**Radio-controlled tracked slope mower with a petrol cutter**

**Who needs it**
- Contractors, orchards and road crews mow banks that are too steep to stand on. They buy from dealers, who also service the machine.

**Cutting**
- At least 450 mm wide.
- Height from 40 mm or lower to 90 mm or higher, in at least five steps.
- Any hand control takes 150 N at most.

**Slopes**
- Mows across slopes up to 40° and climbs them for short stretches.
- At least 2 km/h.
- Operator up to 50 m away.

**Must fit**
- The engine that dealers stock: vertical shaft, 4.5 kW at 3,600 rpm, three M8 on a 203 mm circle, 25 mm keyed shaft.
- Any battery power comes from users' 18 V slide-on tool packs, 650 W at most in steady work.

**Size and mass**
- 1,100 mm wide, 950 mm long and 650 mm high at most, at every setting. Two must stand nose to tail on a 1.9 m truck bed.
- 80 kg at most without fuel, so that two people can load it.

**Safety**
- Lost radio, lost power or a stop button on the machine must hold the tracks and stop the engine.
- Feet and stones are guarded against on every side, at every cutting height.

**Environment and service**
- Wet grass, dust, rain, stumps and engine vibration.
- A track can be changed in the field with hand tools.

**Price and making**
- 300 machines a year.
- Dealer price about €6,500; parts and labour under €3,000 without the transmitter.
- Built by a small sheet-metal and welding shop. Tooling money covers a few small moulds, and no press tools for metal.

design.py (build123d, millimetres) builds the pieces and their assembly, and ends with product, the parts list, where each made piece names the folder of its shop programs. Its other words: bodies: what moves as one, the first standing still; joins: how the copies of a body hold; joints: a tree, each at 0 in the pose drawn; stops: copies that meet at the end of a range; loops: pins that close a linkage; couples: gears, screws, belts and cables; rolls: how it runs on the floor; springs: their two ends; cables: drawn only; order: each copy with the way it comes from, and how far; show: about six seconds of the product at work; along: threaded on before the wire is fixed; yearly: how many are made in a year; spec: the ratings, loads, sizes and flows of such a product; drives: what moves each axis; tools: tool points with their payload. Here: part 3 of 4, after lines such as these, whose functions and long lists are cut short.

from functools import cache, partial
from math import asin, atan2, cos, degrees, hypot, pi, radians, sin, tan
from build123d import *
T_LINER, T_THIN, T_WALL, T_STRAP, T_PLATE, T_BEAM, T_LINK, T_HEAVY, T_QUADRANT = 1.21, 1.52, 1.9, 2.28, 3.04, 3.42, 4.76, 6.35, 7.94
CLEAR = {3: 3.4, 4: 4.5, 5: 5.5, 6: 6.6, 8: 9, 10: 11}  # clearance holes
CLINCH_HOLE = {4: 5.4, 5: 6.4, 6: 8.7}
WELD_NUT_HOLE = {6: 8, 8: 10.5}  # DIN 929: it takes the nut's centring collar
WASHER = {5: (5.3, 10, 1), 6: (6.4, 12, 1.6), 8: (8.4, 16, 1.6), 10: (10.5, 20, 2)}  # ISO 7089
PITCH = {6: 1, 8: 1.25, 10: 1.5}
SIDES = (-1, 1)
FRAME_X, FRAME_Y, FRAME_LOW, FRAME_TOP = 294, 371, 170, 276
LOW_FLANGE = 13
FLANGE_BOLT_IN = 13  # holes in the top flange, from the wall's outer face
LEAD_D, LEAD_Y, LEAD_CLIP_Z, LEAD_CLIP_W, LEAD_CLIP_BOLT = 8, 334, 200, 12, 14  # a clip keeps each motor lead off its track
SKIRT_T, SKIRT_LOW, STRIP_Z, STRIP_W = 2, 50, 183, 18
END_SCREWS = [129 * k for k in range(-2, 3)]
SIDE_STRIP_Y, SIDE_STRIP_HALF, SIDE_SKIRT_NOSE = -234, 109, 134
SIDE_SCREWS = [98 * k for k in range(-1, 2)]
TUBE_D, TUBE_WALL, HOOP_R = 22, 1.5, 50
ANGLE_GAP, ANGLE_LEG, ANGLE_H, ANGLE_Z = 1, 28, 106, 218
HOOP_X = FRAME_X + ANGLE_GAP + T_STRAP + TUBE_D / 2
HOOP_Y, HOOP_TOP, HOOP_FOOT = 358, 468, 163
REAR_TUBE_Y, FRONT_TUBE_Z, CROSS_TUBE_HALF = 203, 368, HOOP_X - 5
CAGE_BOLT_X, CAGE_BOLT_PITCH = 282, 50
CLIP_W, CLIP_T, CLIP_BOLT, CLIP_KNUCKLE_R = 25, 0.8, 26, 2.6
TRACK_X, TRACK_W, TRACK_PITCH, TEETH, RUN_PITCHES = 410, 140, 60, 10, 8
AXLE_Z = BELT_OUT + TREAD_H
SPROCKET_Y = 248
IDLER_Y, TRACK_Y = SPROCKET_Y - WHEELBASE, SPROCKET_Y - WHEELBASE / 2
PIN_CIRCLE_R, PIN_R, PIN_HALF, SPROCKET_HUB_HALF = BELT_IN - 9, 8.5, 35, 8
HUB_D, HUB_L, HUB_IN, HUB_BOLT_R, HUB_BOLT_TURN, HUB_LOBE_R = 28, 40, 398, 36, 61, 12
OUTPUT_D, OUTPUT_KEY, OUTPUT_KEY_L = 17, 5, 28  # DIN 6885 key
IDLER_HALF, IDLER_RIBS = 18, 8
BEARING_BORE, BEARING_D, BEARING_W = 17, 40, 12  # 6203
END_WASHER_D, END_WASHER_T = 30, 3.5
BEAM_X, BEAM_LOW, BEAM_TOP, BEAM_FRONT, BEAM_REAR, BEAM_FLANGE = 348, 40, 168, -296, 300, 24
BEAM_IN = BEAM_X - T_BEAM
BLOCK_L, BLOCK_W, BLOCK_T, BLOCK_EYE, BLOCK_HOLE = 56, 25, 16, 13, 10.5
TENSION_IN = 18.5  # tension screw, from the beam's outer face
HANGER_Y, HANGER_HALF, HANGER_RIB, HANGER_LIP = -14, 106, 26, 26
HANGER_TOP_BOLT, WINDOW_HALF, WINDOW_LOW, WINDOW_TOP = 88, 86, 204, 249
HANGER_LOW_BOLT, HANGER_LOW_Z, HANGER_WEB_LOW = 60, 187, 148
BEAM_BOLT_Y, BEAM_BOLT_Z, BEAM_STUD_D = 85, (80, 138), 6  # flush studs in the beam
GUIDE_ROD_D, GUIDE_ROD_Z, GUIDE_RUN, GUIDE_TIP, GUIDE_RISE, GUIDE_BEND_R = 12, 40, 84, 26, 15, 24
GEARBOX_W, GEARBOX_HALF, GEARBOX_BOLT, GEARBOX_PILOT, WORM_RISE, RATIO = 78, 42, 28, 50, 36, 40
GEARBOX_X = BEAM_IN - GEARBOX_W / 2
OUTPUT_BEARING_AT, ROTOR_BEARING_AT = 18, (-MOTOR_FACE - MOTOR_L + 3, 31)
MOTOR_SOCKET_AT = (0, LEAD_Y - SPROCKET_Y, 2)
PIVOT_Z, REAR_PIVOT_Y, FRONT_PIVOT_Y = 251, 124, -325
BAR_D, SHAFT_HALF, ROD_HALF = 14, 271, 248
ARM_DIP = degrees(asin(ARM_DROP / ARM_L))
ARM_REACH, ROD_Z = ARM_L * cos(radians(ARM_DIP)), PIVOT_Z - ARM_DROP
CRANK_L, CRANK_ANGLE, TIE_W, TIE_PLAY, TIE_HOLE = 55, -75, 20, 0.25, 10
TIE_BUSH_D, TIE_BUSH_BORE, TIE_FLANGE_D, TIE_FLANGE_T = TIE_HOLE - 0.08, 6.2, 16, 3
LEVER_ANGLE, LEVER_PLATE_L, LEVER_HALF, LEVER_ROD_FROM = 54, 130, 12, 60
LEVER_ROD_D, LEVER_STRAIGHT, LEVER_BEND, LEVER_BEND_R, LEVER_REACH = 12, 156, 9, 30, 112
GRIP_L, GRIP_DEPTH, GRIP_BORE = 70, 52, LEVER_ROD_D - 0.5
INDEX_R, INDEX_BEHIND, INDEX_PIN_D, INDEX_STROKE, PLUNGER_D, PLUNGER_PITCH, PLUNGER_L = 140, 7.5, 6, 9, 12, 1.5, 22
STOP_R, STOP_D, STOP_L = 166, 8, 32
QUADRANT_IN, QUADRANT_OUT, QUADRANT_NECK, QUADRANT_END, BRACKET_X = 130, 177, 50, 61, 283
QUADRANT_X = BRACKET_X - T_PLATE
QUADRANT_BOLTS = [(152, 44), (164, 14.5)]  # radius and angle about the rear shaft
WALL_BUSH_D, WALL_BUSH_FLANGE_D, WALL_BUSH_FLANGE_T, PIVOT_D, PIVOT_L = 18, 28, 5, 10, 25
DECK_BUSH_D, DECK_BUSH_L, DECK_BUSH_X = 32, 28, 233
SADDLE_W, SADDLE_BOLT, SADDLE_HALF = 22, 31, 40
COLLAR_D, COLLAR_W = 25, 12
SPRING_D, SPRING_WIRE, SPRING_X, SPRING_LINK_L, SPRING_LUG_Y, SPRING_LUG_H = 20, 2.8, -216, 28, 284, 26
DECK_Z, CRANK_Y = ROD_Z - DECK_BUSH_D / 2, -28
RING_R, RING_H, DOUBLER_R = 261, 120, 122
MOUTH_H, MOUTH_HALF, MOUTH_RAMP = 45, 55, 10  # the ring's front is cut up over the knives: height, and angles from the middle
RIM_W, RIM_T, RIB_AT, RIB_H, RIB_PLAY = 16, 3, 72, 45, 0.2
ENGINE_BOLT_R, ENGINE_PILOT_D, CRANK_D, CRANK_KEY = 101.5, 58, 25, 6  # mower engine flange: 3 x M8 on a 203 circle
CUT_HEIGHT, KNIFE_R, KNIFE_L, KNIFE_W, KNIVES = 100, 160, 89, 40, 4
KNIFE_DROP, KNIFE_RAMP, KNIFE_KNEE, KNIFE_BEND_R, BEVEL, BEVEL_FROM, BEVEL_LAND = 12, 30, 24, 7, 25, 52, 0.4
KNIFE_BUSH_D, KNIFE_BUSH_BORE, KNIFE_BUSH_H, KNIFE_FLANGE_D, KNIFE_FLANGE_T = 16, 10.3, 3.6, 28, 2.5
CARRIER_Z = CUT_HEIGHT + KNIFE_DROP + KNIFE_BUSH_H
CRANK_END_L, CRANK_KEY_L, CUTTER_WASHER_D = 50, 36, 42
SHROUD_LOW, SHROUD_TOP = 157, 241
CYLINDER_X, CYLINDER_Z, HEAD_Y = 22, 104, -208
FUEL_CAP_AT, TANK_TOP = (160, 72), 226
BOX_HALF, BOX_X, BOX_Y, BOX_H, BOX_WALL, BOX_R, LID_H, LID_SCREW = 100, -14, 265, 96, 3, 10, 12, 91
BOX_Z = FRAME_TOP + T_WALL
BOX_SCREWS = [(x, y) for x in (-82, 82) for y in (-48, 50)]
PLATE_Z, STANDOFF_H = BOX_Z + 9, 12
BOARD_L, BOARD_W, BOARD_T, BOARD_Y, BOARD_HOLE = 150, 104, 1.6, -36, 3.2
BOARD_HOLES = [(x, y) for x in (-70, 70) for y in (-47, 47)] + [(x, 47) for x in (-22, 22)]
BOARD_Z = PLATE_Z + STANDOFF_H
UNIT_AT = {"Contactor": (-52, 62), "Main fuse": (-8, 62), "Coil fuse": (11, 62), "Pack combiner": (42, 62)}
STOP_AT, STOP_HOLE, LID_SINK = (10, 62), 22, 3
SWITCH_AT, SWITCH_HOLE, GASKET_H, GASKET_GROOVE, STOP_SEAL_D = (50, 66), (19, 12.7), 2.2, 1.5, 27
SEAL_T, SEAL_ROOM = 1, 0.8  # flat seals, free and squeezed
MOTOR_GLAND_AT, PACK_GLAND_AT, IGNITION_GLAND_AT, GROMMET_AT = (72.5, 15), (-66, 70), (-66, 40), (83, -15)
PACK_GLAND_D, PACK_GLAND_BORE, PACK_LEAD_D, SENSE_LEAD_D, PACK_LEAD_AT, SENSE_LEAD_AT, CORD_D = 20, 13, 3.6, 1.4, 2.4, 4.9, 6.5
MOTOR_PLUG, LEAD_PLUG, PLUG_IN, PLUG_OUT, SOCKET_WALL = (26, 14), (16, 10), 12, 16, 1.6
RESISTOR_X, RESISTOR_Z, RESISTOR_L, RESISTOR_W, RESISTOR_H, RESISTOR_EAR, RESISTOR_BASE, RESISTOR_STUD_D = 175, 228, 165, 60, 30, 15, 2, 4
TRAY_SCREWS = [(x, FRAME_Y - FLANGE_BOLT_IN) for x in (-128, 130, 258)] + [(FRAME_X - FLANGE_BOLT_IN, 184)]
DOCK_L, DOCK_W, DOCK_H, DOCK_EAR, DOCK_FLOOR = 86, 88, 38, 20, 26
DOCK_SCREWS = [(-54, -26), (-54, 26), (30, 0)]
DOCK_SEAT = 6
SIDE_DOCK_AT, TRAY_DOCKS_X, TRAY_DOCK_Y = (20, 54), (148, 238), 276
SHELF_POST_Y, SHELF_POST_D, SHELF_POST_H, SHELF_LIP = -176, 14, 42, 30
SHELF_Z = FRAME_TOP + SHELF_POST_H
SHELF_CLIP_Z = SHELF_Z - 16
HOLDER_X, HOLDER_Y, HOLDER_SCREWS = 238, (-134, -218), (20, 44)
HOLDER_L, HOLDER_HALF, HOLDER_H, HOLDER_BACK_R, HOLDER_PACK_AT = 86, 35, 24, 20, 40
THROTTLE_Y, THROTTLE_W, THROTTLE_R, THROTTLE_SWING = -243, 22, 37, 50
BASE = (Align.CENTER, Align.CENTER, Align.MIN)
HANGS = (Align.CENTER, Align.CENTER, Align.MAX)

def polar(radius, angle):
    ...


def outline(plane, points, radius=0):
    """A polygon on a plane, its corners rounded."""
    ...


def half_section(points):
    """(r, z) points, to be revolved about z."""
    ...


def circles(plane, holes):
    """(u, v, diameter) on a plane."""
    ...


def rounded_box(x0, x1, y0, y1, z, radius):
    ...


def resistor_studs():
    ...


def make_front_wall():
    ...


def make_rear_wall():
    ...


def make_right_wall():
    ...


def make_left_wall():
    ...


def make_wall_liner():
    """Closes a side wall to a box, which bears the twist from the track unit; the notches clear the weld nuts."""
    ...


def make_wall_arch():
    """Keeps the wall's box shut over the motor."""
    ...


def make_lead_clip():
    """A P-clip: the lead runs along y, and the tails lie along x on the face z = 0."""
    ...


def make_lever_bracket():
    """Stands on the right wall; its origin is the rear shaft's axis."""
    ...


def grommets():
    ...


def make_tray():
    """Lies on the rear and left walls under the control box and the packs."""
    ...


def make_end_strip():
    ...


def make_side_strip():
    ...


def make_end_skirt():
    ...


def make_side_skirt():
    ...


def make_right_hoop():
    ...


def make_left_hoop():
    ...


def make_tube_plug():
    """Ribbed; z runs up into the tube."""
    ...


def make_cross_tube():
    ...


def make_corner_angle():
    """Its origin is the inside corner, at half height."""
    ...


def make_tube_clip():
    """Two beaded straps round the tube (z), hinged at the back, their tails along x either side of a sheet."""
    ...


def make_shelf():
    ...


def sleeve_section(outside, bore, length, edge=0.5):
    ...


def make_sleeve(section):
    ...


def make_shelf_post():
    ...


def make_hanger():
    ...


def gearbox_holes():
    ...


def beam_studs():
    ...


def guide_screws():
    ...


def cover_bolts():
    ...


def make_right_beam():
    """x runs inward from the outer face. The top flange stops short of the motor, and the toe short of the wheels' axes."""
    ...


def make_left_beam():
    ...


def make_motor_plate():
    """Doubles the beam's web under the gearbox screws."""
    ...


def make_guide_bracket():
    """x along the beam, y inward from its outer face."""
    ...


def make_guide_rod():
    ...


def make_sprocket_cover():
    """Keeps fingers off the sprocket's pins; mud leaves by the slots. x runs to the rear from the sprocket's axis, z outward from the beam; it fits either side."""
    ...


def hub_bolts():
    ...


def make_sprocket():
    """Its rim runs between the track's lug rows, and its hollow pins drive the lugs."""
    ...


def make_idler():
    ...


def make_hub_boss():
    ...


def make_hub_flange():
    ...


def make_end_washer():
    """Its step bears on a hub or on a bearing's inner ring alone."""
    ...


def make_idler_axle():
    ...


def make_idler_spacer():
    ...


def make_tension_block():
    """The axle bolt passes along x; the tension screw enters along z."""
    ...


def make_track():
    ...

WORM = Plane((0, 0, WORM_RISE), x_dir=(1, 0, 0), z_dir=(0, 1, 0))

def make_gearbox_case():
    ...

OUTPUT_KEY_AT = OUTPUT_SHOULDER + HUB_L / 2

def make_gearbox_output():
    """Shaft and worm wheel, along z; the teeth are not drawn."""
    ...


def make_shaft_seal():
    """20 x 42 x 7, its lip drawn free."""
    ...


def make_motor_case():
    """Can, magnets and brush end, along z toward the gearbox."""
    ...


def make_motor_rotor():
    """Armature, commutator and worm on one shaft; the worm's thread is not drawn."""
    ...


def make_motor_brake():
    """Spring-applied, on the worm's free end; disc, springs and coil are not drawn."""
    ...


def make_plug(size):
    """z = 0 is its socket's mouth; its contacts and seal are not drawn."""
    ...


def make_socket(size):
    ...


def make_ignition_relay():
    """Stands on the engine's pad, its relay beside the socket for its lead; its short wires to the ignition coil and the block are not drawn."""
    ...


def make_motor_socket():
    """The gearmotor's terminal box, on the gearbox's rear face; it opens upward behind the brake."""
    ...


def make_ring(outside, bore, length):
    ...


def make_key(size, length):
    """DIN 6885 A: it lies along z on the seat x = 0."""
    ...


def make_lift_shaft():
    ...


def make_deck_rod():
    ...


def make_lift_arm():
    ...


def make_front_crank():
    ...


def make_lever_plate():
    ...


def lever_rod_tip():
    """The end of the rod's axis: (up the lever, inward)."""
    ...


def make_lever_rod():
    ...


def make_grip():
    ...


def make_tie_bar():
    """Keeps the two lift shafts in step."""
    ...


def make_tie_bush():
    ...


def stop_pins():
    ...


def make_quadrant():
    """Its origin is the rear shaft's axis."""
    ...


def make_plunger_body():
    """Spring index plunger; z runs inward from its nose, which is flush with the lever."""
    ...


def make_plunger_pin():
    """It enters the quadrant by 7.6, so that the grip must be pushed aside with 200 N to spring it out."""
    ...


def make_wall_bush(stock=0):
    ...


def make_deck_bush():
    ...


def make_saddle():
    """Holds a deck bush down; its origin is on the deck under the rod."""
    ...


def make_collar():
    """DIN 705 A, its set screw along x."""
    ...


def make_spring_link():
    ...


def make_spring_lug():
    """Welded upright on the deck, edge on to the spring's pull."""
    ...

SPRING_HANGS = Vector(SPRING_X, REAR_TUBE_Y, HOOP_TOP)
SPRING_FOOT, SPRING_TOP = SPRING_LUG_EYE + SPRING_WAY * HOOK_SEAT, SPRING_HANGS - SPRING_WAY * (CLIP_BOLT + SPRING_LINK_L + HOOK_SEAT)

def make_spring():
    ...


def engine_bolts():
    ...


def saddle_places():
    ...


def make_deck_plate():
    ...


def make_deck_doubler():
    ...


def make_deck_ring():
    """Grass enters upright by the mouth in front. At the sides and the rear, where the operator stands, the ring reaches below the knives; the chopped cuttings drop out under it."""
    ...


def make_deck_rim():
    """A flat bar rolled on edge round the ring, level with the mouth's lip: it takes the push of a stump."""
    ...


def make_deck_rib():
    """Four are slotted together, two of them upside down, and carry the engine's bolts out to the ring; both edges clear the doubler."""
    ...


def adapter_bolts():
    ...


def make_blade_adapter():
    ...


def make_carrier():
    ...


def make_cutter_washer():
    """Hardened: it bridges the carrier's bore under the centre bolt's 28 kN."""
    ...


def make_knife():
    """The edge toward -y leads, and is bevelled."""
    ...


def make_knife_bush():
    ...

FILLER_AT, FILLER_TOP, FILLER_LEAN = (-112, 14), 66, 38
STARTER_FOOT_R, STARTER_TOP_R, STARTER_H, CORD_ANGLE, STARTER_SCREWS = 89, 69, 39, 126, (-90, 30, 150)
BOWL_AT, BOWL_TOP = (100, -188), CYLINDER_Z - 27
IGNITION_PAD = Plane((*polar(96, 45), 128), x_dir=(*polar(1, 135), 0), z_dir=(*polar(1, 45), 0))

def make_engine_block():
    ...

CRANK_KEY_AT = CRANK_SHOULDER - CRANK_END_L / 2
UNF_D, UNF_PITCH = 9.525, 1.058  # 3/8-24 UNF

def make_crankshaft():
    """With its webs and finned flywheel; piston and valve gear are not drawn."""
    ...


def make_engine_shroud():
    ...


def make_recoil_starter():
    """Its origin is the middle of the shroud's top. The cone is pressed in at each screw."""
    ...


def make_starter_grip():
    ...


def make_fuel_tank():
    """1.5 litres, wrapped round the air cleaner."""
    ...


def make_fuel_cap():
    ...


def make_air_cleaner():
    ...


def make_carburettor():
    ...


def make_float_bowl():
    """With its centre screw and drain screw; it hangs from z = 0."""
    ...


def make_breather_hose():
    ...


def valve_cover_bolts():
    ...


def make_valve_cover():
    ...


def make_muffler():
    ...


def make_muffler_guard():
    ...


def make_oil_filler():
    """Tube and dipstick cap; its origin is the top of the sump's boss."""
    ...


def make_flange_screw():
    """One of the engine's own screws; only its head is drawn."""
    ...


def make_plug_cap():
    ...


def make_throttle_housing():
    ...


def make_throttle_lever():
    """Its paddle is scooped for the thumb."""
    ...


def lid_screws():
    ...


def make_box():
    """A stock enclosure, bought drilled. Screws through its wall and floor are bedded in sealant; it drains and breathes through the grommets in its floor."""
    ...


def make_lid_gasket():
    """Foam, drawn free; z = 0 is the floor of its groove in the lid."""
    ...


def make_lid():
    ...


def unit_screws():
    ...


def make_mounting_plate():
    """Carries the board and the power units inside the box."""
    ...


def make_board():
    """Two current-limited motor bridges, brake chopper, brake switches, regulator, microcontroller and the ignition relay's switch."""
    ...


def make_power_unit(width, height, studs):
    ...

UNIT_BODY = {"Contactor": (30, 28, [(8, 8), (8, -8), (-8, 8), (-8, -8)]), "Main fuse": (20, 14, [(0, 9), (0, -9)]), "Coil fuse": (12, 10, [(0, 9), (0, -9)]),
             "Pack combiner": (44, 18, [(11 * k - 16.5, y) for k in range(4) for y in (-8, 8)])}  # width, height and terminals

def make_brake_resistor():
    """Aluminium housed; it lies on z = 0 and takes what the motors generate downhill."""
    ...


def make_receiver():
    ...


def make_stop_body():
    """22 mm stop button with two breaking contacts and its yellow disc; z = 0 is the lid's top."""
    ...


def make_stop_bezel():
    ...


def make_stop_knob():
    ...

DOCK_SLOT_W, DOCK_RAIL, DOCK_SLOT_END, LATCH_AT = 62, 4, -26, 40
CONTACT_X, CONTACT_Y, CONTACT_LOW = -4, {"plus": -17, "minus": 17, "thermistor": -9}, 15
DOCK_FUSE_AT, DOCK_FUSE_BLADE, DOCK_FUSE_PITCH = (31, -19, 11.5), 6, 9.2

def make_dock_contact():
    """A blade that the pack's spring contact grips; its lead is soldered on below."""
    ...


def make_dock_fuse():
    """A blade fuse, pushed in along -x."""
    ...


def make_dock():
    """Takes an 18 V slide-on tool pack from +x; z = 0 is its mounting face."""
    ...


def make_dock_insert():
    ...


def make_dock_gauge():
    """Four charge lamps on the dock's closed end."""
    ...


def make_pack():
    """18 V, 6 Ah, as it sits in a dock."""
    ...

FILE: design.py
def make_holder():
    """Takes a spare 18 V slide-on tool pack from +x, under two rails like a dock's; the pack's latch drops into the cross bar."""
    wall, floor, latch = HOLDER_HALF - DOCK_SLOT_W / 2, DOCK_FLOOR + HOLDER_H - DOCK_H, HOLDER_PACK_AT + LATCH_AT
    rail_end, bar = latch - 9, latch - 6
    with BuildPart() as holder:
        with BuildSketch() as plan:
            Rectangle(HOLDER_L, 2 * HOLDER_HALF, align=(Align.MIN, Align.CENTER))
            fillet(plan.vertices().group_by(Axis.X)[0], HOLDER_BACK_R)
        extrude(amount=HOLDER_H)
        extrude(rounded_box(wall, 2 * HOLDER_L, wall - HOLDER_HALF, HOLDER_HALF - wall, 3, HOLDER_BACK_R - wall), HOLDER_H, mode=Mode.SUBTRACT)
        for side in SIDES:
            extrude(rounded_box(HOLDER_BACK_R, HOLDER_L, side * (HOLDER_HALF - wall - DOCK_RAIL), side * HOLDER_HALF, HOLDER_H, 0), DOCK_RAIL, dir=(0, 0, -1))
        extrude(rounded_box(bar, HOLDER_L, -HOLDER_HALF, HOLDER_HALF, 0, 0), floor)
        extrude(rounded_box(latch - 3.8, latch + 0.4, -11, 11, floor, 0), -2, mode=Mode.SUBTRACT)
        extrude(outline(Plane.XZ, [(rail_end, HOLDER_H), (latch, floor), (HOLDER_L, floor), (HOLDER_L, HOLDER_H)]), HOLDER_HALF, both=True, mode=Mode.SUBTRACT)
        extrude(outline(Plane.XZ, [(36, 3), (64, 3), (62, floor + 1), (36, floor + 1)], 1), HOLDER_HALF, both=True, mode=Mode.SUBTRACT)
        with Locations(*[(x, 0, HOLDER_H - DOCK_RAIL - 3) for x in (34, 46, 58)]):
            Box(6, 2 * HOLDER_HALF, 3, mode=Mode.SUBTRACT)
        extrude(circles(Plane.XY, [(x, 0, CLEAR[4]) for x in HOLDER_SCREWS]), 3, mode=Mode.SUBTRACT)
    return holder.part


def make_grommet():
    with BuildPart() as grommet:
        revolve(half_section([(4, -2), (7.5, -2), (7.5, 0), (6, 0), (6, BOX_WALL), (6.8, BOX_WALL), (5.8, BOX_WALL + 2), (4, BOX_WALL + 2)]), Axis.Z)
    return grommet.part


# ---------------------------------------------------------------- standard parts
# A screw's origin is under its head and its shank points to -z; nuts and washers stand on z = 0.

WELD_NUT = {6: (11, 5, 0.75), 8: (14, 6.5, 0.9)}  # DIN 929: across flats, height, collar
HEXAGON = {4: (7, 2.8), 6: (10, 4), 8: (13, 5.3), UNF_D: (14.3, 6), 10: (16, 6.4)}  # across flats, head height


def hexagon(across, z=0):
    with BuildSketch(Plane.XY.offset(z)) as sketch:
        RegularPolygon(across / 2, 6, major_radius=False)
    return sketch.sketch


def make_bolt(d, length):
    across, height = HEXAGON[d]
    with BuildPart() as bolt:
        extrude(hexagon(across), height)
        Cylinder(d / 2, length, align=HANGS)
    return bolt.part


def make_screw(d, length, head_d, head_h, crown, socket, shoulder=(0, 0)):
    with BuildPart() as screw:
        Cylinder(head_d / 2, head_h, align=BASE)
        fillet(screw.faces().sort_by(Axis.Z)[-1].edges(), crown)
        Cylinder(d / 2, length + shoulder[1], align=HANGS)
        if shoulder[0]:
            Cylinder(shoulder[0] / 2, shoulder[1], align=HANGS)
        extrude(hexagon(socket, head_h), -0.55 * head_h, mode=Mode.SUBTRACT)
    return screw.part


def make_cap_screw(d, length):
    return make_screw(d, length, {5: 8.5, 6: 10, 8: 13}[d], d, 0.5, {5: 4, 6: 5, 8: 6}[d])


def make_pan_screw(d, length):
    head_d, head_h = {3: (5.6, 2.4), 4: (8, 3.1), 5: (9.5, 3.7)}[d]
    return make_screw(d, length, head_d, head_h, head_h / 2, d / 2)


def make_nut(d, across, height, collar=0):
    with BuildPart() as nut:
        extrude(hexagon(across), height)
        if collar:
            Cylinder(0.47 * across, height + collar, align=BASE)
        Cylinder(d / 2, height + collar, align=BASE, mode=Mode.SUBTRACT)
    return nut.part


def make_weld_nut(d):
    across, height, collar = WELD_NUT[d]
    with BuildPart() as nut:
        add(make_nut(d, across, height))
        with Locations((0, 0, -collar)):
            add(make_ring(WELD_NUT_HOLE[d] - 0.1, d, collar))
    return nut.part


def make_washer(d):
    bore, outside, t = WASHER[d]
    return make_ring(outside, bore, t)


def make_clinch_nut(d):
    across, height = {4: (7.9, 2), 5: (8.7, 2), 6: (11, 4)}[d]
    with BuildPart() as nut:
        revolve(half_section([(d / 2, -0.9), (CLINCH_HOLE[d] / 2, -0.9), (CLINCH_HOLE[d] / 2, 0), (across / 2, 0), (across / 2, height), (d / 2, height)]), Axis.Z)
    return nut.part


def make_set_screw(d, length):
    with BuildPart() as screw:
        Cylinder(d / 2, length, align=HANGS)
        chamfer(screw.faces().sort_by(Axis.Z)[0].edges(), 0.6)
        extrude(hexagon(d / 2), -0.4 * length, mode=Mode.SUBTRACT)
    return screw.part


def make_gland(d=16, bore=9, across=19):
    r, cap = d / 2, d / 2 + 2.6
    with BuildPart() as gland:
        revolve(half_section([(bore / 2, -8), (r, -8), (r, 0), (r - 0.4, 0), (r - 0.4, 5.5), (cap, 5.5), (cap, 20), (r - 0.4, 25), (bore / 2, 25)]), Axis.Z)
        extrude(hexagon(across), 3.5)
        Cylinder(bore / 2, 20, mode=Mode.SUBTRACT)
    return gland.part


def make_gland_insert():
    """Closes on the six leads from the two packs."""
    holes = [(u * PACK_LEAD_AT, v * PACK_LEAD_AT, PACK_LEAD_D) for u in SIDES for v in SIDES] + [(0, v * SENSE_LEAD_AT, SENSE_LEAD_D) for v in SIDES]
    with BuildPart() as insert:
        Cylinder(PACK_GLAND_BORE / 2, 12, align=BASE)
        extrude(circles(Plane.XY, holes), 12, mode=Mode.SUBTRACT)
    return insert.part


def make_switch_seal():
    with BuildPart() as seal:
        Box(23, 17, SEAL_T, align=BASE)
        Box(*SWITCH_HOLE, SEAL_T, align=BASE, mode=Mode.SUBTRACT)
    return seal.part


def make_switch():
    with BuildPart() as switch:
        Box(21, 15, 2, align=BASE)
        Box(16.6, 10, 5, align=BASE)
        Box(*SWITCH_HOLE, 11, align=HANGS)
        Box(7.8, 4.8, 17.1, align=HANGS)
    return switch.part


# ---------------------------------------------------------------- places

UP, DOWN, REARWARD, FORWARD, LEFT, RIGHT = (0, 0, 1), (0, 0, -1), (0, 1, 0), (0, -1, 0), (1, 0, 0), (-1, 0, 0)


def at(x, y, z, axis=UP):
    """A place whose z points along axis."""
    return Plane((x, y, z), x_dir=REARWARD if axis[0] else LEFT, z_dir=axis).location


def on_side(side, x, y, z):
    """A place on one side of the machine, its z pointing outward."""
    return at(side * x, y, z, (side, 0, 0))


def on_shaft(x, y, angle):
    return at(x, y, PIVOT_Z, LEFT) * Rot(0, 0, angle)


def on_wall(side, x, y):
    return Pos(side * x, y, 0) * Rot(0, 0, 90 * side)


def over(seats, height):
    return [seat * Pos(0, 0, height) for seat in seats]


def under(seats, grip):
    return [seat * Pos(0, 0, -grip) * Rot(180, 0, 0) for seat in seats]


def sprocket_axis(*xs):
    return [on_side(side, x, SPROCKET_Y, AXLE_Z) for side in SIDES for x in xs]


def idler_axis(*xs):
    return [on_side(side, x, IDLER_Y, AXLE_Z) for side in SIDES for x in xs]


PIVOTS_Y = (REAR_PIVOT_Y, FRONT_PIVOT_Y)
ENDS = [Rot(0, 0, turn) * at(0, -FRAME_Y, 0, FORWARD) for turn in (0, 180)]
DECK, BOX, SPINDLE = Pos(0, CRANK_Y, DECK_Z), Pos(BOX_X, BOX_Y, BOX_Z), Pos(0, CRANK_Y, 0)
PLATE = Pos(BOX_X, BOX_Y, PLATE_Z)
LEVER, QUADRANT = on_shaft(-SHAFT_HALF, REAR_PIVOT_Y, LEVER_ANGLE), on_shaft(-QUADRANT_X, REAR_PIVOT_Y, 0)
LEVER_ROD = LEVER * Pos(LEVER_ROD_FROM, 0, T_HEAVY + LEVER_ROD_D / 2)
THROTTLE = at(TUBE_D / 2 - HOOP_X, THROTTLE_Y, HOOP_TOP, LEFT)
STARTER, STOP = DECK * Pos(0, 0, SHROUD_TOP), BOX * Pos(*STOP_AT, BOX_H + LID_H)
TIE_Y, TIE_Z = [y + polar(CRANK_L, CRANK_ANGLE)[0] for y in PIVOTS_Y], PIVOT_Z + polar(CRANK_L, CRANK_ANGLE)[1]
GEARBOXES = [Pos(side * GEARBOX_X, SPROCKET_Y, AXLE_Z) for side in SIDES]
KNIFE_PLACES = [SPINDLE * Rot(0, 0, 360 / KNIVES * k) * Pos(KNIFE_R, 0, CUT_HEIGHT + KNIFE_DROP) for k in range(KNIVES)]
DOCKS = [BOX * on_side(-1, BOX_HALF, *SIDE_DOCK_AT)] + [Pos(x, TRAY_DOCK_Y, BOX_Z) * Rot(0, 0, 90) for x in TRAY_DOCKS_X]
CLIPS = [Plane(SPRING_HANGS, x_dir=SPRING_FOOT - SPRING_HANGS, z_dir=LEFT).location, Pos(HOOP_X, -HOOP_Y, SHELF_CLIP_Z) * Rot(0, 0, 90)]
COLLARS = [Plane((side * (DECK_BUSH_X - DECK_BUSH_L / 2 - 0.2), y + ARM_REACH, ROD_Z), x_dir=UP, z_dir=(-side, 0, 0)).location for y in PIVOTS_Y for side in SIDES]
LEAD_CLIPS = [Plane((side * FRAME_X, LEAD_Y, LEAD_CLIP_Z), x_dir=FORWARD, z_dir=(side, 0, 0)).location for side in SIDES]
TIE_BUSHES = [at(T_HEAVY + TIE_PLAY - SHAFT_HALF, y, TIE_Z, LEFT) for y in TIE_Y]
SWITCH = BOX * at(SWITCH_AT[0], BOX_HALF, SWITCH_AT[1], REARWARD)
INDEX = LEVER * Pos(*polar(INDEX_R, -INDEX_BEHIND))
RIBS = [DECK * Pos(0, 0, -T_WALL - RIB_H / 2) * turn * Pos(0, side * RIB_AT) for turn in (Rot(180, 0, 0), Rot(0, 0, 90)) for side in SIDES]
RESISTOR = at(RESISTOR_X, FRAME_Y - T_WALL, RESISTOR_Z, FORWARD)
MOTOR_SOCKETS = [box * Pos(*MOTOR_SOCKET_AT) for box in GEARBOXES]
LEAD_SOCKETS = over([DECK * IGNITION_PAD.location, RESISTOR * Pos(-50, 22, RESISTOR_H)], PLUG_IN + 3)

# The faces that screw heads or their washers bear on
CAGE_SEATS = [end * Pos(side * CAGE_BOLT_X, ANGLE_Z + k * CAGE_BOLT_PITCH / 2, T_STRAP) for end in ENDS for side in SIDES for k in SIDES]
SKIRT_SEATS = over([end * Pos(x, STRIP_Z) for end in ENDS for x in END_SCREWS]
                   + [on_side(side, FRAME_X, SIDE_STRIP_Y + y, STRIP_Z) for side in SIDES for y in SIDE_SCREWS], SKIRT_T + T_THIN)
HANGER_SEATS = [seat for side in SIDES for k in SIDES for seat in (at(side * (FRAME_X - FLANGE_BOLT_IN), HANGER_Y + k * HANGER_TOP_BOLT, FRAME_TOP + T_PLATE),
                                                                  on_side(side, FRAME_X + T_PLATE, HANGER_Y + k * HANGER_LOW_BOLT, HANGER_LOW_Z))]
BEAM_SEATS = under([on_side(side, BEAM_X, y, z) for side in SIDES for y, z in beam_studs()], 0)
GUIDE_SEATS = [on_side(side, BEAM_X + T_HEAVY, y, z) for side in SIDES for y, z in guide_screws()]
COVER_SEATS = [on_side(side, BEAM_X + T_PLATE, y, z) for side in SIDES for y, z in cover_bolts()]
LEAD_SEATS = [clip * Pos(LEAD_CLIP_BOLT, 0, 2 * CLIP_T) for clip in LEAD_CLIPS]
HUB_SEATS = [hub * Pos(x, y) for hub in sprocket_axis(TRACK_X + SPROCKET_HUB_HALF + T_LINK) for x, y in hub_bolts()]
WHEEL_ENDS = [place for pair in zip(sprocket_axis(HUB_IN + HUB_L), idler_axis(TRACK_X + IDLER_HALF)) for place in pair]
AXLE_SEATS = under(idler_axis(BEAM_IN), BLOCK_W)
TENSION_SEATS = [at(side * (BEAM_X - TENSION_IN), BEAM_FRONT, AXLE_Z, FORWARD) for side in SIDES]
ROD_SEATS = [on_side(side, ROD_HALF + T_BEAM, y + ARM_REACH, ROD_Z) for y in PIVOTS_Y for side in SIDES]
SADDLE_SEATS = [at(x, y + k * SADDLE_BOLT, DECK_Z + T_THIN) for x, y in saddle_places() for k in SIDES]
ENGINE_SEATS = under([DECK * Pos(x, y) for x, y in engine_bolts()], 2 * T_WALL)
TRAY_SEATS = [at(x, y, BOX_Z) for x, y in TRAY_SCREWS]
POST_SEAT = [at(FRAME_X - FLANGE_BOLT_IN, SHELF_POST_Y, SHELF_Z + T_STRAP)]
BOX_SEATS = [PLATE * Pos(x, y, T_THIN) for x, y in BOX_SCREWS]
UNIT_SEATS = [PLATE * Pos(x, y, T_THIN + 3) for x, y in unit_screws()]
DOCK_SEATS = [dock * Pos(x, y, DOCK_SEAT) for dock in DOCKS for x, y in DOCK_SCREWS]
HOLDER_SEATS = [at(HOLDER_X + x, y, SHELF_Z + T_STRAP + 3) for y in HOLDER_Y for x in HOLDER_SCREWS]
CLIP_SEATS = [clip * Pos(CLIP_BOLT, T_STRAP / 2 + CLIP_T) * Rot(-90, 0, 0) for clip in CLIPS]
RESISTOR_SEATS = [RESISTOR * Pos(x, 0, RESISTOR_BASE) for x in resistor_studs()]
STANDOFFS = [PLATE * Pos(x, BOARD_Y + y) for x, y in BOARD_HOLES]
GLANDS = [BOX * on_side(side, BOX_HALF, y, z) for side, (y, z) in ((-1, MOTOR_GLAND_AT), (1, MOTOR_GLAND_AT), (1, IGNITION_GLAND_AT))]
PACK_GLAND = [BOX * on_side(1, BOX_HALF, *PACK_GLAND_AT)]
THROTTLE_SEAT = [on_side(-1, HOOP_X + TUBE_D / 2, THROTTLE_Y, HOOP_TOP)]

PLACES = {
    "Front wall": [Pos(0, -FRAME_Y, 0)],
    "Rear wall": [Pos(0, FRAME_Y, 0) * Rot(0, 0, 180)],
    "Right wall": [on_wall(-1, FRAME_X, 0)],
    "Left wall": [on_wall(1, FRAME_X, 0)],
    "Wall liner": [Pos(side * (FRAME_X - LOW_FLANGE - T_LINER / 2), 0, 0) for side in SIDES],
    "Wall arch": [Pos(side * (FRAME_X - (LOW_FLANGE + T_LINER) / 2), 0, 0) for side in SIDES],
    "Lead clip": LEAD_CLIPS,
    "Lead clip screw": LEAD_SEATS,
    "Lead clip nut": under(LEAD_SEATS, 2 * CLIP_T + T_WALL),
    "Lever bracket": [Pos(-BRACKET_X, REAR_PIVOT_Y, PIVOT_Z)],
    "Weld nut M8": under(CAGE_SEATS, T_STRAP + T_WALL) + under(HANGER_SEATS, T_PLATE + T_WALL),
    "Weld nut M6": under(TRAY_SEATS, 2 * T_WALL) + under(POST_SEAT, T_STRAP + SHELF_POST_H + T_WALL),
    "Skirt nut": under(SKIRT_SEATS, T_THIN + SKIRT_T + T_WALL),
    "End skirt": [end * Pos(0, STRIP_Z) for end in ENDS],
    "End strip": [end * Pos(0, STRIP_Z, SKIRT_T) for end in ENDS],

    "Side skirt": [at(x, SIDE_STRIP_Y, STRIP_Z, LEFT) for x in (-FRAME_X - SKIRT_T, FRAME_X)],
    "Side strip": [on_side(side, FRAME_X + SKIRT_T, SIDE_STRIP_Y, STRIP_Z) for side in SIDES],
    "Skirt screw": SKIRT_SEATS,
    "Right hoop": [Pos(-HOOP_X, 0, 0)],
    "Left hoop": [Pos(HOOP_X, 0, 0)],
    "Tube plug": [Pos(side * HOOP_X, end * HOOP_Y, HOOP_FOOT) for end in SIDES for side in SIDES],
    "Cross tube": [Pos(0, REAR_TUBE_Y, HOOP_TOP) * Rot(90, 0, 0), Pos(0, -HOOP_Y, FRONT_TUBE_Z)],
    "Corner angle": [Pos(side * (FRAME_X + ANGLE_GAP), end * FRAME_Y, ANGLE_Z) * Rot(90 + 90 * end, 90 + 90 * side, 0) for end in SIDES for side in SIDES],
    "Cage washer": CAGE_SEATS,
    "Cage bolt": over(CAGE_SEATS, WASHER[8][2]),
    "Tube clip": CLIPS,
    "Clip bolt": CLIP_SEATS,
    "Clip nut": under(CLIP_SEATS, T_STRAP + 2 * CLIP_T),
    "Shelf": [Pos(0, 0, SHELF_Z)],
    "Shelf post": over(POST_SEAT, -T_STRAP - SHELF_POST_H),
    "Shelf screw": POST_SEAT,
    "Pack holder": [Pos(HOLDER_X, y, SHELF_Z + T_STRAP) for y in HOLDER_Y],
    "Holder screw": HOLDER_SEATS,
    "Holder nut": under(HOLDER_SEATS, 3 + T_STRAP),
    "Hanger": [on_wall(side, FRAME_X, HANGER_Y) for side in SIDES],
    "Hanger washer": HANGER_SEATS,
    "Hanger bolt": over(HANGER_SEATS, WASHER[8][2]),
    "Right beam": [Pos(-BEAM_X, 0, 0)],
    "Left beam": [Pos(BEAM_X, 0, 0)],
    "Beam stud": BEAM_SEATS,
    "Beam nut": over(BEAM_SEATS, T_BEAM + T_PLATE),
    "Motor plate": [Pos(side * (BEAM_X + T_STRAP / 2), SPROCKET_Y, AXLE_Z) for side in SIDES],
    "Gearbox screw": [axis * Pos(u, v) for axis in sprocket_axis(BEAM_X + T_STRAP) for u, v, d in gearbox_holes()[1:]],
    "Gearbox case": GEARBOXES,
    "Gearbox output": sprocket_axis(GEARBOX_X),
    "Output bearing": sprocket_axis(GEARBOX_X + OUTPUT_BEARING_AT, GEARBOX_X - OUTPUT_BEARING_AT - BEARING_W),
    "Output seal": sprocket_axis(BEAM_IN - 4),
    "Gearbox cap": sprocket_axis(BEAM_IN - GEARBOX_W - 3),
    "Motor case": [box * WORM.location for box in GEARBOXES],
    "Motor rotor": [box * WORM.location for box in GEARBOXES],
    "Motor brake": [box * WORM.location for box in GEARBOXES],
    "Motor socket": MOTOR_SOCKETS,
    "Motor plug": MOTOR_SOCKETS,
    "Rotor bearing": [box * WORM.location * Pos(0, 0, z) for box in GEARBOXES for z in ROTOR_BEARING_AT],
    "Output key": [axis * Pos(OUTPUT_D / 2 - 3, 0, OUTPUT_KEY_AT) for axis in sprocket_axis(GEARBOX_X)],
    "Hub boss": sprocket_axis(HUB_IN),
    "Hub flange": sprocket_axis(TRACK_X + SPROCKET_HUB_HALF),
    "Sprocket": sprocket_axis(TRACK_X),
    "Hub screw": HUB_SEATS,
    "Hub washer": under(HUB_SEATS, T_LINK + 2 * SPROCKET_HUB_HALF),
    "Hub nut": under(HUB_SEATS, T_LINK + 2 * SPROCKET_HUB_HALF + WASHER[6][2]),
    "End washer": WHEEL_ENDS,
    "End bolt": over(WHEEL_ENDS, END_WASHER_T),
    "Idler": idler_axis(TRACK_X),
    "Idler bearing outer": idler_axis(TRACK_X - IDLER_HALF, TRACK_X + IDLER_HALF - BEARING_W),
    "Idler bearing inner": idler_axis(TRACK_X - IDLER_HALF, TRACK_X + IDLER_HALF - BEARING_W),
    "Idler spacer": idler_axis(TRACK_X - IDLER_HALF + BEARING_W),
    "Idler axle": idler_axis(BEAM_X),
    "Tension block": [Plane((side * BEAM_IN, IDLER_Y, AXLE_Z), x_dir=(-side, 0, 0), z_dir=FORWARD).location for side in SIDES],
    "Axle washer": AXLE_SEATS,
    "Axle bolt": over(AXLE_SEATS, WASHER[10][2]),
    "Tension screw": TENSION_SEATS,
    "Tension nut": under(TENSION_SEATS, T_BEAM),
    "Guide bracket": [on_wall(side, BEAM_X, TRACK_Y) for side in SIDES],
    "Guide rod": [Pos(side * TRACK_X, TRACK_Y, GUIDE_ROD_Z) for side in SIDES],
    "Guide screw": GUIDE_SEATS,
    "Guide nut": under(GUIDE_SEATS, T_HEAVY + T_BEAM),
    "Sprocket cover": sprocket_axis(BEAM_X),
    "Cover bolt": COVER_SEATS,
    "Cover nut": under(COVER_SEATS, T_PLATE + T_BEAM),
    "Track": [Pos(side * TRACK_X, TRACK_Y, AXLE_Z) for side in SIDES],
    "Lift shaft": [on_shaft(0, y, 0) for y in PIVOTS_Y],
    "Lift arm": [on_shaft(x, y, -ARM_DIP) for y in PIVOTS_Y for x in (-ROD_HALF - T_BEAM, ROD_HALF)],
    "Lever plate": [LEVER],
    "Lever rod": [LEVER_ROD],
    "Lever grip": [LEVER_ROD * Pos(lever_rod_tip().X, 0, lever_rod_tip().Y) * Rot(0, 90 - LEVER_BEND, 0) * Pos(0, 0, -GRIP_DEPTH)],
    "Front crank": [on_shaft(-SHAFT_HALF, FRONT_PIVOT_Y, CRANK_ANGLE)],
    "Tie bar": [at(-SHAFT_HALF - TIE_PLAY - T_HEAVY, TIE_Y[1], TIE_Z, LEFT)],
    "Tie bush": TIE_BUSHES,
    "Tie screw": over(TIE_BUSHES, TIE_FLANGE_T),
    "Wall bush": [on_side(side, FRAME_X, y, PIVOT_Z) for y in PIVOTS_Y for side in SIDES],
    "Pivot screw": [on_side(side, SHAFT_HALF + PIVOT_L, y, PIVOT_Z) for y in PIVOTS_Y for side in SIDES],
    "Quadrant": [QUADRANT],
    "Quadrant bolt": under([QUADRANT * Pos(*polar(*bolt)) for bolt in QUADRANT_BOLTS], T_PLATE),
    "Stop pin": [QUADRANT * Pos(x, y) for x, y in stop_pins()],
    "Plunger body": [INDEX],
    "Plunger pin": [INDEX],
    "Plunger nut": over([INDEX], T_HEAVY),
    "Deck rod": [at(0, y + ARM_REACH, ROD_Z, LEFT) for y in PIVOTS_Y],
    "Rod washer": ROD_SEATS,
    "Rod bolt": over(ROD_SEATS, WASHER[8][2]),
    "Collar": COLLARS,
    "Collar screw": [collar * Pos(BAR_D / 2 + 6, 0, COLLAR_W / 2) * Rot(0, 90, 0) for collar in COLLARS],
    "Deck bush": [on_side(side, DECK_BUSH_X - DECK_BUSH_L / 2, y + ARM_REACH, ROD_Z) for y in PIVOTS_Y for side in SIDES],
    "Saddle": [Pos(x, y, DECK_Z) for x, y in saddle_places()],
    "Saddle bolt": SADDLE_SEATS,
    "Saddle nut": under(SADDLE_SEATS, T_THIN + T_WALL),
    "Spring link": [CLIPS[0] * Pos(CLIP_BOLT, 0) * Rot(90, 0, 0)],
    "Spring lug": [Pos(SPRING_X, SPRING_LUG_Y, DECK_Z)],
    "Lift spring": [Plane(SPRING_FOOT, x_dir=LEFT, z_dir=SPRING_TOP - SPRING_FOOT).location],
    "Deck plate": [DECK],
    "Deck doubler": over([DECK], -T_WALL),
    "Deck ring": over([DECK], -T_WALL - RING_H),
    "Deck rim": over([DECK], MOUTH_H - T_WALL - RING_H),
    "Deck rib": RIBS,
    "Engine washer": ENGINE_SEATS,
    "Engine bolt": over(ENGINE_SEATS, WASHER[8][2]),
    "Engine block": [DECK],
    "Crankshaft": [DECK],
    "Engine shroud": [DECK],
    "Recoil starter": [STARTER],
    "Starter grip": [STARTER],
    "Fuel tank": [DECK],
    "Fuel cap": [DECK * Pos(*FUEL_CAP_AT, TANK_TOP + 14)],
    "Air cleaner": [DECK],
    "Carburettor": [DECK],
    "Float bowl": [DECK * Pos(*BOWL_AT, BOWL_TOP)],
    "Breather hose": [DECK],
    "Ignition relay": LEAD_SOCKETS[:1],
    "Valve cover": [DECK],
    "Muffler": [DECK],
    "Muffler guard": [DECK],
    "Oil filler": [DECK * Pos(*FILLER_AT, FILLER_TOP)],
    "Plug cap": [DECK * at(-35, HEAD_Y, 138, FORWARD)],
    "Engine screw": [STARTER * Pos(*polar(96, a), 4) for a in STARTER_SCREWS] + [DECK * at(x, HEAD_Y - 2.5, z, FORWARD) for x, z in valve_cover_bolts()]
                    + [DECK * at(FILLER_AT[0] - 26, FILLER_AT[1], 18, RIGHT)],
    "Crank key": [DECK * Pos(CRANK_D / 2 - 3.5, 0, CRANK_KEY_AT)],
    "Blade adapter": over([SPINDLE], CARRIER_Z + T_LINK),
    "Carrier": over([SPINDLE], CARRIER_Z),
    "Carrier bolt": under([SPINDLE * Pos(x, y, CARRIER_Z) for x, y in adapter_bolts()], 0),
    "Cutter washer": under([SPINDLE], -CARRIER_Z),
    "Centre bolt": under([SPINDLE], T_HEAVY - CARRIER_Z),
    "Knife": KNIFE_PLACES,
    "Knife bush": KNIFE_PLACES,
    "Knife bolt": under(KNIFE_PLACES, KNIFE_FLANGE_T),
    "Knife nut": over(KNIFE_PLACES, KNIFE_BUSH_H + T_LINK),
    "Throttle housing": [THROTTLE],
    "Throttle lever": [THROTTLE],
    "Throttle clamp screw": under([THROTTLE * Pos(76, -20)], 0),
    "Throttle screw": THROTTLE_SEAT,
    "Tray": [Pos(0, 0, FRAME_TOP)],
    "Tray screw": TRAY_SEATS,
    "Control box": [BOX],
    "Box lid": over([BOX], BOX_H),
    "Lid gasket": over([BOX], BOX_H + GASKET_GROOVE),
    "Lid screw": [BOX * Pos(x, y, BOX_H + LID_H - LID_SINK) for x, y in lid_screws()],
    "Box screw": BOX_SEATS,
    "Box nut": under(BOX_SEATS, PLATE_Z + T_THIN - FRAME_TOP),
    "Mounting plate": [PLATE],
    "Standoff": STANDOFFS,
    "Controller board": [PLATE * Pos(0, BOARD_Y, STANDOFF_H)],
    "Board screw": over(STANDOFFS, BOARD_Z + BOARD_T - PLATE_Z),
    **{name: [PLATE * Pos(x, y, T_THIN)] for name, (x, y) in UNIT_AT.items()},
    "Unit screw": UNIT_SEATS,
    "Unit nut": under(UNIT_SEATS, 3 + T_THIN),
    "Brake resistor": [RESISTOR],
    "Resistor socket": LEAD_SOCKETS[1:],
    "Resistor stud": over(RESISTOR_SEATS, -RESISTOR_BASE - T_WALL),
    "Resistor nut": RESISTOR_SEATS,
    "Lead plug": LEAD_SOCKETS,
    "Receiver": [BOX * at(-30, BOX_WALL - BOX_HALF, 76, REARWARD)],
    "Main switch": over([SWITCH], SEAL_ROOM),
    "Switch seal": over([SWITCH], SEAL_ROOM - SEAL_T),
    "Stop button body": [STOP],
    "Stop button bezel": [STOP],
    "Stop button knob": [STOP],
    "Stop button seal": over([STOP], SEAL_ROOM - SEAL_T),
    "Stop button nut": under([STOP], BOX_WALL),
    "Gland": over(GLANDS, SEAL_ROOM),
    "Gland seal": over(GLANDS, SEAL_ROOM - SEAL_T),
    "Gland nut": under(GLANDS, BOX_WALL),
    "Pack gland": over(PACK_GLAND, SEAL_ROOM),
    "Pack gland insert": over(PACK_GLAND, 10),
    "Pack gland seal": over(PACK_GLAND, SEAL_ROOM - SEAL_T),
    "Pack gland nut": under(PACK_GLAND, BOX_WALL),
    "Grommet": [BOX * Pos(x, y) for x, y in grommets()],
    "Pack dock": DOCKS,
    "Dock insert": DOCKS,
    "Dock contact": [dock * Pos(CONTACT_X, y) for dock in DOCKS for y in CONTACT_Y.values()],
    "Dock fuse": [dock * Pos(*DOCK_FUSE_AT) for dock in DOCKS],
    "Dock gauge": DOCKS,
    "Dock screw": DOCK_SEATS[3:],
    "Dock nut": under(DOCK_SEATS[3:], DOCK_SEAT + T_WALL),
    "Side dock screw": DOCK_SEATS[:3],
    "Side dock nut": under(DOCK_SEATS[:3], DOCK_SEAT + BOX_WALL),
    "Battery pack": DOCKS[1:],
}


def placed(name, piece):
    return [place * piece for place in PLACES[name]]


if __name__ == "__main__":
    assembly = Compound(children=[
        *placed("Front wall", make_front_wall()),  # Front wall
        *placed("Rear wall", make_rear_wall()),  # Rear wall
        *placed("Right wall", make_right_wall()),  # Right wall
        *placed("Left wall", make_left_wall()),  # Left wall
        *placed("Wall liner", make_wall_liner()),  # Wall liner
        *placed("Wall arch", make_wall_arch()),  # Wall arch
        *placed("Lead clip", make_lead_clip()),  # Lead clip
        *placed("Lead clip screw", make_pan_screw(4, 8)),  # Lead clip screw
        *placed("Lead clip nut", make_clinch_nut(4)),  # Lead clip nut
        *placed("Lever bracket", make_lever_bracket()),  # Lever bracket
        *placed("Weld nut M8", make_weld_nut(8)),  # Weld nut M8
        *placed("Weld nut M6", make_weld_nut(6)),  # Weld nut M6
        *placed("Skirt nut", make_clinch_nut(5)),  # Skirt nut
        *placed("End skirt", make_end_skirt()),  # End skirt
        *placed("End strip", make_end_strip()),  # End strip
        *placed("Side skirt", make_side_skirt()),  # Side skirt
        *placed("Side strip", make_side_strip()),  # Side strip
        *placed("Skirt screw", make_pan_screw(5, 10)),  # Skirt screw
        *placed("Right hoop", make_right_hoop()),  # Right hoop
        *placed("Left hoop", make_left_hoop()),  # Left hoop
        *placed("Tube plug", make_tube_plug()),  # Tube plug
        *placed("Cross tube", make_cross_tube()),  # Cross tube
        *placed("Corner angle", make_corner_angle()),  # Corner angle
        *placed("Cage washer", make_washer(8)),  # Cage washer
        *placed("Cage bolt", make_bolt(8, 16)),  # Cage bolt
        *placed("Tube clip", make_tube_clip()),  # Tube clip
        *placed("Clip bolt", make_bolt(6, 12)),  # Clip bolt
        *placed("Clip nut", make_nut(6, 10, 5.2, 1.8)),  # Clip nut
        *placed("Shelf", make_shelf()),  # Shelf
        *placed("Shelf post", make_shelf_post()),  # Shelf post
        *placed("Shelf screw", make_cap_screw(6, 55)),  # Shelf screw
        *placed("Pack holder", make_holder()),  # Pack holder
        *placed("Holder screw", make_pan_screw(4, 8)),  # Holder screw
        *placed("Holder nut", make_clinch_nut(4)),  # Holder nut
        *placed("Hanger", make_hanger()),  # Hanger
        *placed("Hanger washer", make_washer(8)),  # Hanger washer
        *placed("Hanger bolt", make_bolt(8, 16)),  # Hanger bolt
        *placed("Right beam", make_right_beam()),  # Right beam
        *placed("Left beam", make_left_beam()),  # Left beam
        *placed("Beam stud", make_ring(BEAM_STUD_D, 0, 16)),  # Beam stud
        *placed("Beam nut", make_nut(6, 10, 5.2, 1.8)),  # Beam nut
        *placed("Motor plate", make_motor_plate()),  # Motor plate
        *placed("Gearbox screw", make_cap_screw(6, 16)),  # Gearbox screw
        *placed("Gearbox case", make_gearbox_case()),  # Gearbox case
        *placed("Gearbox output", make_gearbox_output()),  # Gearbox output
        *placed("Output bearing", make_ring(42, 20, BEARING_W)),  # Output bearing
        *placed("Output seal", make_shaft_seal()),  # Output seal
        *placed("Gearbox cap", make_ring(42, 0, 6)),  # Gearbox cap
        *placed("Motor case", make_motor_case()),  # Motor case
        *placed("Motor rotor", make_motor_rotor()),  # Motor rotor
        *placed("Motor brake", make_motor_brake()),  # Motor brake
        *placed("Motor socket", make_motor_socket()),  # Motor socket
        *placed("Motor plug", make_plug(MOTOR_PLUG)),  # Motor plug
        *placed("Rotor bearing", make_ring(26, 10, 8)),  # Rotor bearing
        *placed("Output key", make_key(OUTPUT_KEY, OUTPUT_KEY_L)),  # Output key
        *placed("Hub boss", make_hub_boss()),  # Hub boss
        *placed("Hub flange", make_hub_flange()),  # Hub flange
        *placed("Sprocket", make_sprocket()),  # Sprocket
        *placed("Hub screw", make_cap_screw(6, 30)),  # Hub screw
        *placed("Hub washer", make_washer(6)),  # Hub washer
        *placed("Hub nut", make_nut(6, 10, 5.2, 1.8)),  # Hub nut
        *placed("End washer", make_end_washer()),  # End washer
        *placed("End bolt", make_bolt(8, 20)),  # End bolt
        *placed("Idler", make_idler()),  # Idler
        *placed("Idler bearing outer", make_ring(BEARING_D, 24.6, BEARING_W)),  # Idler bearing outer
        *placed("Idler bearing inner", make_ring(24.4, BEARING_BORE, BEARING_W)),  # Idler bearing inner
        *placed("Idler spacer", make_idler_spacer()),  # Idler spacer
        *placed("Idler axle", make_idler_axle()),  # Idler axle
        *placed("Tension block", make_tension_block()),  # Tension block
        *placed("Axle washer", make_washer(10)),  # Axle washer
        *placed("Axle bolt", make_bolt(10, 45)),  # Axle bolt
        *placed("Tension screw", make_bolt(8, 40)),  # Tension screw
        *placed("Tension nut", make_nut(8, 13, 6.8)),  # Tension nut
        *placed("Guide bracket", make_guide_bracket()),  # Guide bracket
        *placed("Guide rod", make_guide_rod()),  # Guide rod
        *placed("Guide screw", make_cap_screw(6, 16)),  # Guide screw
        *placed("Guide nut", make_weld_nut(6)),  # Guide nut
        *placed("Sprocket cover", make_sprocket_cover()),  # Sprocket cover
        *placed("Cover bolt", make_bolt(6, 12)),  # Cover bolt
        *placed("Cover nut", make_weld_nut(6)),  # Cover nut
        *placed("Track", make_track()),  # Track
        *placed("Lift shaft", make_lift_shaft()),  # Lift shaft
        *placed("Lift arm", make_lift_arm()),  # Lift arm
        *placed("Lever plate", make_lever_plate()),  # Lever plate
        *placed("Lever rod", make_lever_rod()),  # Lever rod
        *placed("Lever grip", make_grip()),  # Lever grip
        *placed("Front crank", make_front_crank()),  # Front crank
        *placed("Tie bar", make_tie_bar()),  # Tie bar
        *placed("Tie bush", make_tie_bush()),  # Tie bush
        *placed("Tie screw", make_cap_screw(6, 16)),  # Tie screw
        *placed("Wall bush", make_wall_bush()),  # Wall bush
        *placed("Pivot screw", make_screw(8, 13, 16, 7, 0.5, 5, (PIVOT_D, PIVOT_L))),  # Pivot screw
        *placed("Quadrant", make_quadrant()),  # Quadrant
        *placed("Quadrant bolt", make_bolt(6, 10)),  # Quadrant bolt
        *placed("Stop pin", make_sleeve(sleeve_section(STOP_D, 0, STOP_L, 0.8))),  # Stop pin
        *placed("Plunger body", make_plunger_body()),  # Plunger body
        *placed("Plunger pin", make_plunger_pin()),  # Plunger pin
        *placed("Plunger nut", make_nut(PLUNGER_D, 18, 6)),  # Plunger nut
        *placed("Deck rod", make_deck_rod()),  # Deck rod
        *placed("Rod washer", make_washer(8)),  # Rod washer
        *placed("Rod bolt", make_bolt(8, 20)),  # Rod bolt
        *placed("Collar", make_collar()),  # Collar
        *placed("Collar screw", make_set_screw(6, 6)),  # Collar screw
        *placed("Deck bush", make_deck_bush()),  # Deck bush
        *placed("Saddle", make_saddle()),  # Saddle
        *placed("Saddle bolt", make_bolt(6, 10)),  # Saddle bolt
        *placed("Saddle nut", make_clinch_nut(6)),  # Saddle nut
        *placed("Spring link", make_spring_link()),  # Spring link
        *placed("Spring lug", make_spring_lug()),  # Spring lug
        *placed("Lift spring", make_spring()),  # Lift spring
        *placed("Deck plate", make_deck_plate()),  # Deck plate
        *placed("Deck doubler", make_deck_doubler()),  # Deck doubler
        *placed("Deck ring", make_deck_ring()),  # Deck ring
        *placed("Deck rim", make_deck_rim()),  # Deck rim
        *placed("Deck rib", make_deck_rib()),  # Deck rib
        *placed("Engine washer", make_washer(8)),  # Engine washer
        *placed("Engine bolt", make_bolt(8, 25)),  # Engine bolt
        *placed("Engine block", make_engine_block()),  # Engine block
        *placed("Crankshaft", make_crankshaft()),  # Crankshaft
        *placed("Engine shroud", make_engine_shroud()),  # Engine shroud
        *placed("Recoil starter", make_recoil_starter()),  # Recoil starter
        *placed("Starter grip", make_starter_grip()),  # Starter grip
        *placed("Fuel tank", make_fuel_tank()),  # Fuel tank
        *placed("Fuel cap", make_fuel_cap()),  # Fuel cap
        *placed("Air cleaner", make_air_cleaner()),  # Air cleaner
        *placed("Carburettor", make_carburettor()),  # Carburettor
        *placed("Float bowl", make_float_bowl()),  # Float bowl
        *placed("Breather hose", make_breather_hose()),  # Breather hose
        *placed("Ignition relay", make_ignition_relay()),  # Ignition relay
        *placed("Valve cover", make_valve_cover()),  # Valve cover
        *placed("Muffler", make_muffler()),  # Muffler
        *placed("Muffler guard", make_muffler_guard()),  # Muffler guard
        *placed("Oil filler", make_oil_filler()),  # Oil filler
        *placed("Plug cap", make_plug_cap()),  # Plug cap
        *placed("Engine screw", make_flange_screw()),  # Engine screw
        *placed("Crank key", make_key(CRANK_KEY, CRANK_KEY_L)),  # Crank key
        *placed("Blade adapter", make_blade_adapter()),  # Blade adapter
        *placed("Carrier", make_carrier()),  # Carrier
        *placed("Carrier bolt", make_bolt(8, 16)),  # Carrier bolt
        *placed("Cutter washer", make_cutter_washer()),  # Cutter washer
        *placed("Centre bolt", make_bolt(UNF_D, 44.5)),  # Centre bolt
        *placed("Knife", make_knife()),  # Knife
        *placed("Knife bush", make_knife_bush()),  # Knife bush
        *placed("Knife bolt", make_bolt(10, 25)),  # Knife bolt
        *placed("Knife nut", make_nut(10, 16, 8.4, 3)),  # Knife nut
        *placed("Throttle housing", make_throttle_housing()),  # Throttle housing
        *placed("Throttle lever", make_throttle_lever()),  # Throttle lever
        *placed("Throttle clamp screw", make_flange_screw()),  # Throttle clamp screw
        *placed("Throttle screw", make_cap_screw(5, 40)),  # Throttle screw
        *placed("Tray", make_tray()),  # Tray
        *placed("Tray screw", make_cap_screw(6, 10)),  # Tray screw
        *placed("Control box", make_box()),  # Control box
        *placed("Box lid", make_lid()),  # Box lid
        *placed("Lid gasket", make_lid_gasket()),  # Lid gasket
        *placed("Lid screw", make_pan_screw(4, 20)),  # Lid screw
        *placed("Box screw", make_pan_screw(5, 16)),  # Box screw
        *placed("Box nut", make_clinch_nut(5)),  # Box nut
        *placed("Mounting plate", make_mounting_plate()),  # Mounting plate
        *placed("Standoff", make_ring(4.2, 3, STANDOFF_H)),  # Standoff
        *placed("Controller board", make_board()),  # Controller board
        *placed("Board screw", make_pan_screw(3, 8)),  # Board screw
        *placed("Contactor", make_power_unit(*UNIT_BODY["Contactor"])),  # Contactor
        *placed("Main fuse", make_power_unit(*UNIT_BODY["Main fuse"])),  # Main fuse
        *placed("Coil fuse", make_power_unit(*UNIT_BODY["Coil fuse"])),  # Coil fuse
        *placed("Pack combiner", make_power_unit(*UNIT_BODY["Pack combiner"])),  # Pack combiner
        *placed("Unit screw", make_pan_screw(4, 8)),  # Unit screw
        *placed("Unit nut", make_clinch_nut(4)),  # Unit nut
        *placed("Brake resistor", make_brake_resistor()),  # Brake resistor
        *placed("Resistor socket", make_socket(LEAD_PLUG)),  # Resistor socket
        *placed("Resistor stud", make_ring(RESISTOR_STUD_D, 0, 10)),  # Resistor stud
        *placed("Resistor nut", make_nut(4, 7, 3.2)),  # Resistor nut
        *placed("Lead plug", make_plug(LEAD_PLUG)),  # Lead plug
        *placed("Receiver", make_receiver()),  # Receiver
        *placed("Main switch", make_switch()),  # Main switch
        *placed("Switch seal", make_switch_seal()),  # Switch seal
        *placed("Stop button body", make_stop_body()),  # Stop button body
        *placed("Stop button bezel", make_stop_bezel()),  # Stop button bezel
        *placed("Stop button knob", make_stop_knob()),  # Stop button knob
        *placed("Stop button seal", make_ring(STOP_SEAL_D, STOP_HOLE, SEAL_T)),  # Stop button seal
        *placed("Stop button nut", make_nut(22, 27, 5)),  # Stop button nut

        *placed("Gland", make_gland()),  # Gland
        *placed("Gland seal", make_ring(20, 16, SEAL_T)),  # Gland seal
        *placed("Gland nut", make_nut(16, 20, 4.5)),  # Gland nut
        *placed("Pack gland", make_gland(PACK_GLAND_D, PACK_GLAND_BORE, 24)),  # Pack gland
        *placed("Pack gland insert", make_gland_insert()),  # Pack gland insert
        *placed("Pack gland seal", make_ring(24, PACK_GLAND_D, SEAL_T)),  # Pack gland seal
        *placed("Pack gland nut", make_nut(PACK_GLAND_D, 24, 4.5)),  # Pack gland nut
        *placed("Grommet", make_grommet()),  # Grommet
        *placed("Pack dock", make_dock()),  # Pack dock
        *placed("Dock insert", make_dock_insert()),  # Dock insert
        *placed("Dock contact", make_dock_contact()),  # Dock contact
        *placed("Dock fuse", make_dock_fuse()),  # Dock fuse
        *placed("Dock gauge", make_dock_gauge()),  # Dock gauge
        *placed("Dock screw", make_pan_screw(4, 12)),  # Dock screw
        *placed("Dock nut", make_clinch_nut(4)),  # Dock nut
        *placed("Side dock screw", make_pan_screw(4, 16)),  # Side dock screw
        *placed("Side dock nut", make_nut(4, 7, 3.2, 1.8)),  # Side dock nut
        *placed("Battery pack", make_pack()),  # Battery pack
    ])


# ---------------------------------------------------------------- product

def made(name, material, finish, **more):
    return {name: {"folder": name.lower().replace(" ", "_"), "material": material, "finish": finish, **more}}


def standard(size, *names, **more):
    return {name: {"bought": size, **more} for name in names}


def unit(name, bought, finish, material, grams, *threads, **more):
    return {name: {"bought": bought, "finish": finish, "material": material, "grams": grams, **({"threads": list(threads)} if threads else {}), **more}}


def thread(d, pitch, start, end, male=False):
    return {"male": male, "d": d, "pitch": pitch, "from": list(start), "to": list(end)}


def weld_nut(name, d, finish):
    return unit(name, f"weld nut DIN 929 M{d}", finish, "steel", {6: 3, 8: 6}[d], thread(d, PITCH[d], (0, 0, 0), (0, 0, WELD_NUT[d][1])))


def names(name, *numbers):
    """The copies of a piece: all, or those with these numbers."""
    return [f"{name}-{k}" for k in numbers or range(1, len(PLACES[name]) + 1)]


def every(*pieces):
    return [copy for name in pieces for copy in names(name)]


def share(part, parts, *pieces):
    """The copies that belong to one of several like sub-assemblies, counted from 0."""
    return [copy for name in pieces for copy in names(name)[part * len(PLACES[name]) // parts:(part + 1) * len(PLACES[name]) // parts]]


def place_of(copy):
    name, number = copy.rsplit("-", 1)
    return PLACES[name][int(number) - 1]


def put(copies, way, travel=40):
    return [{"put": copies, "from": list(way), "travel": travel}]
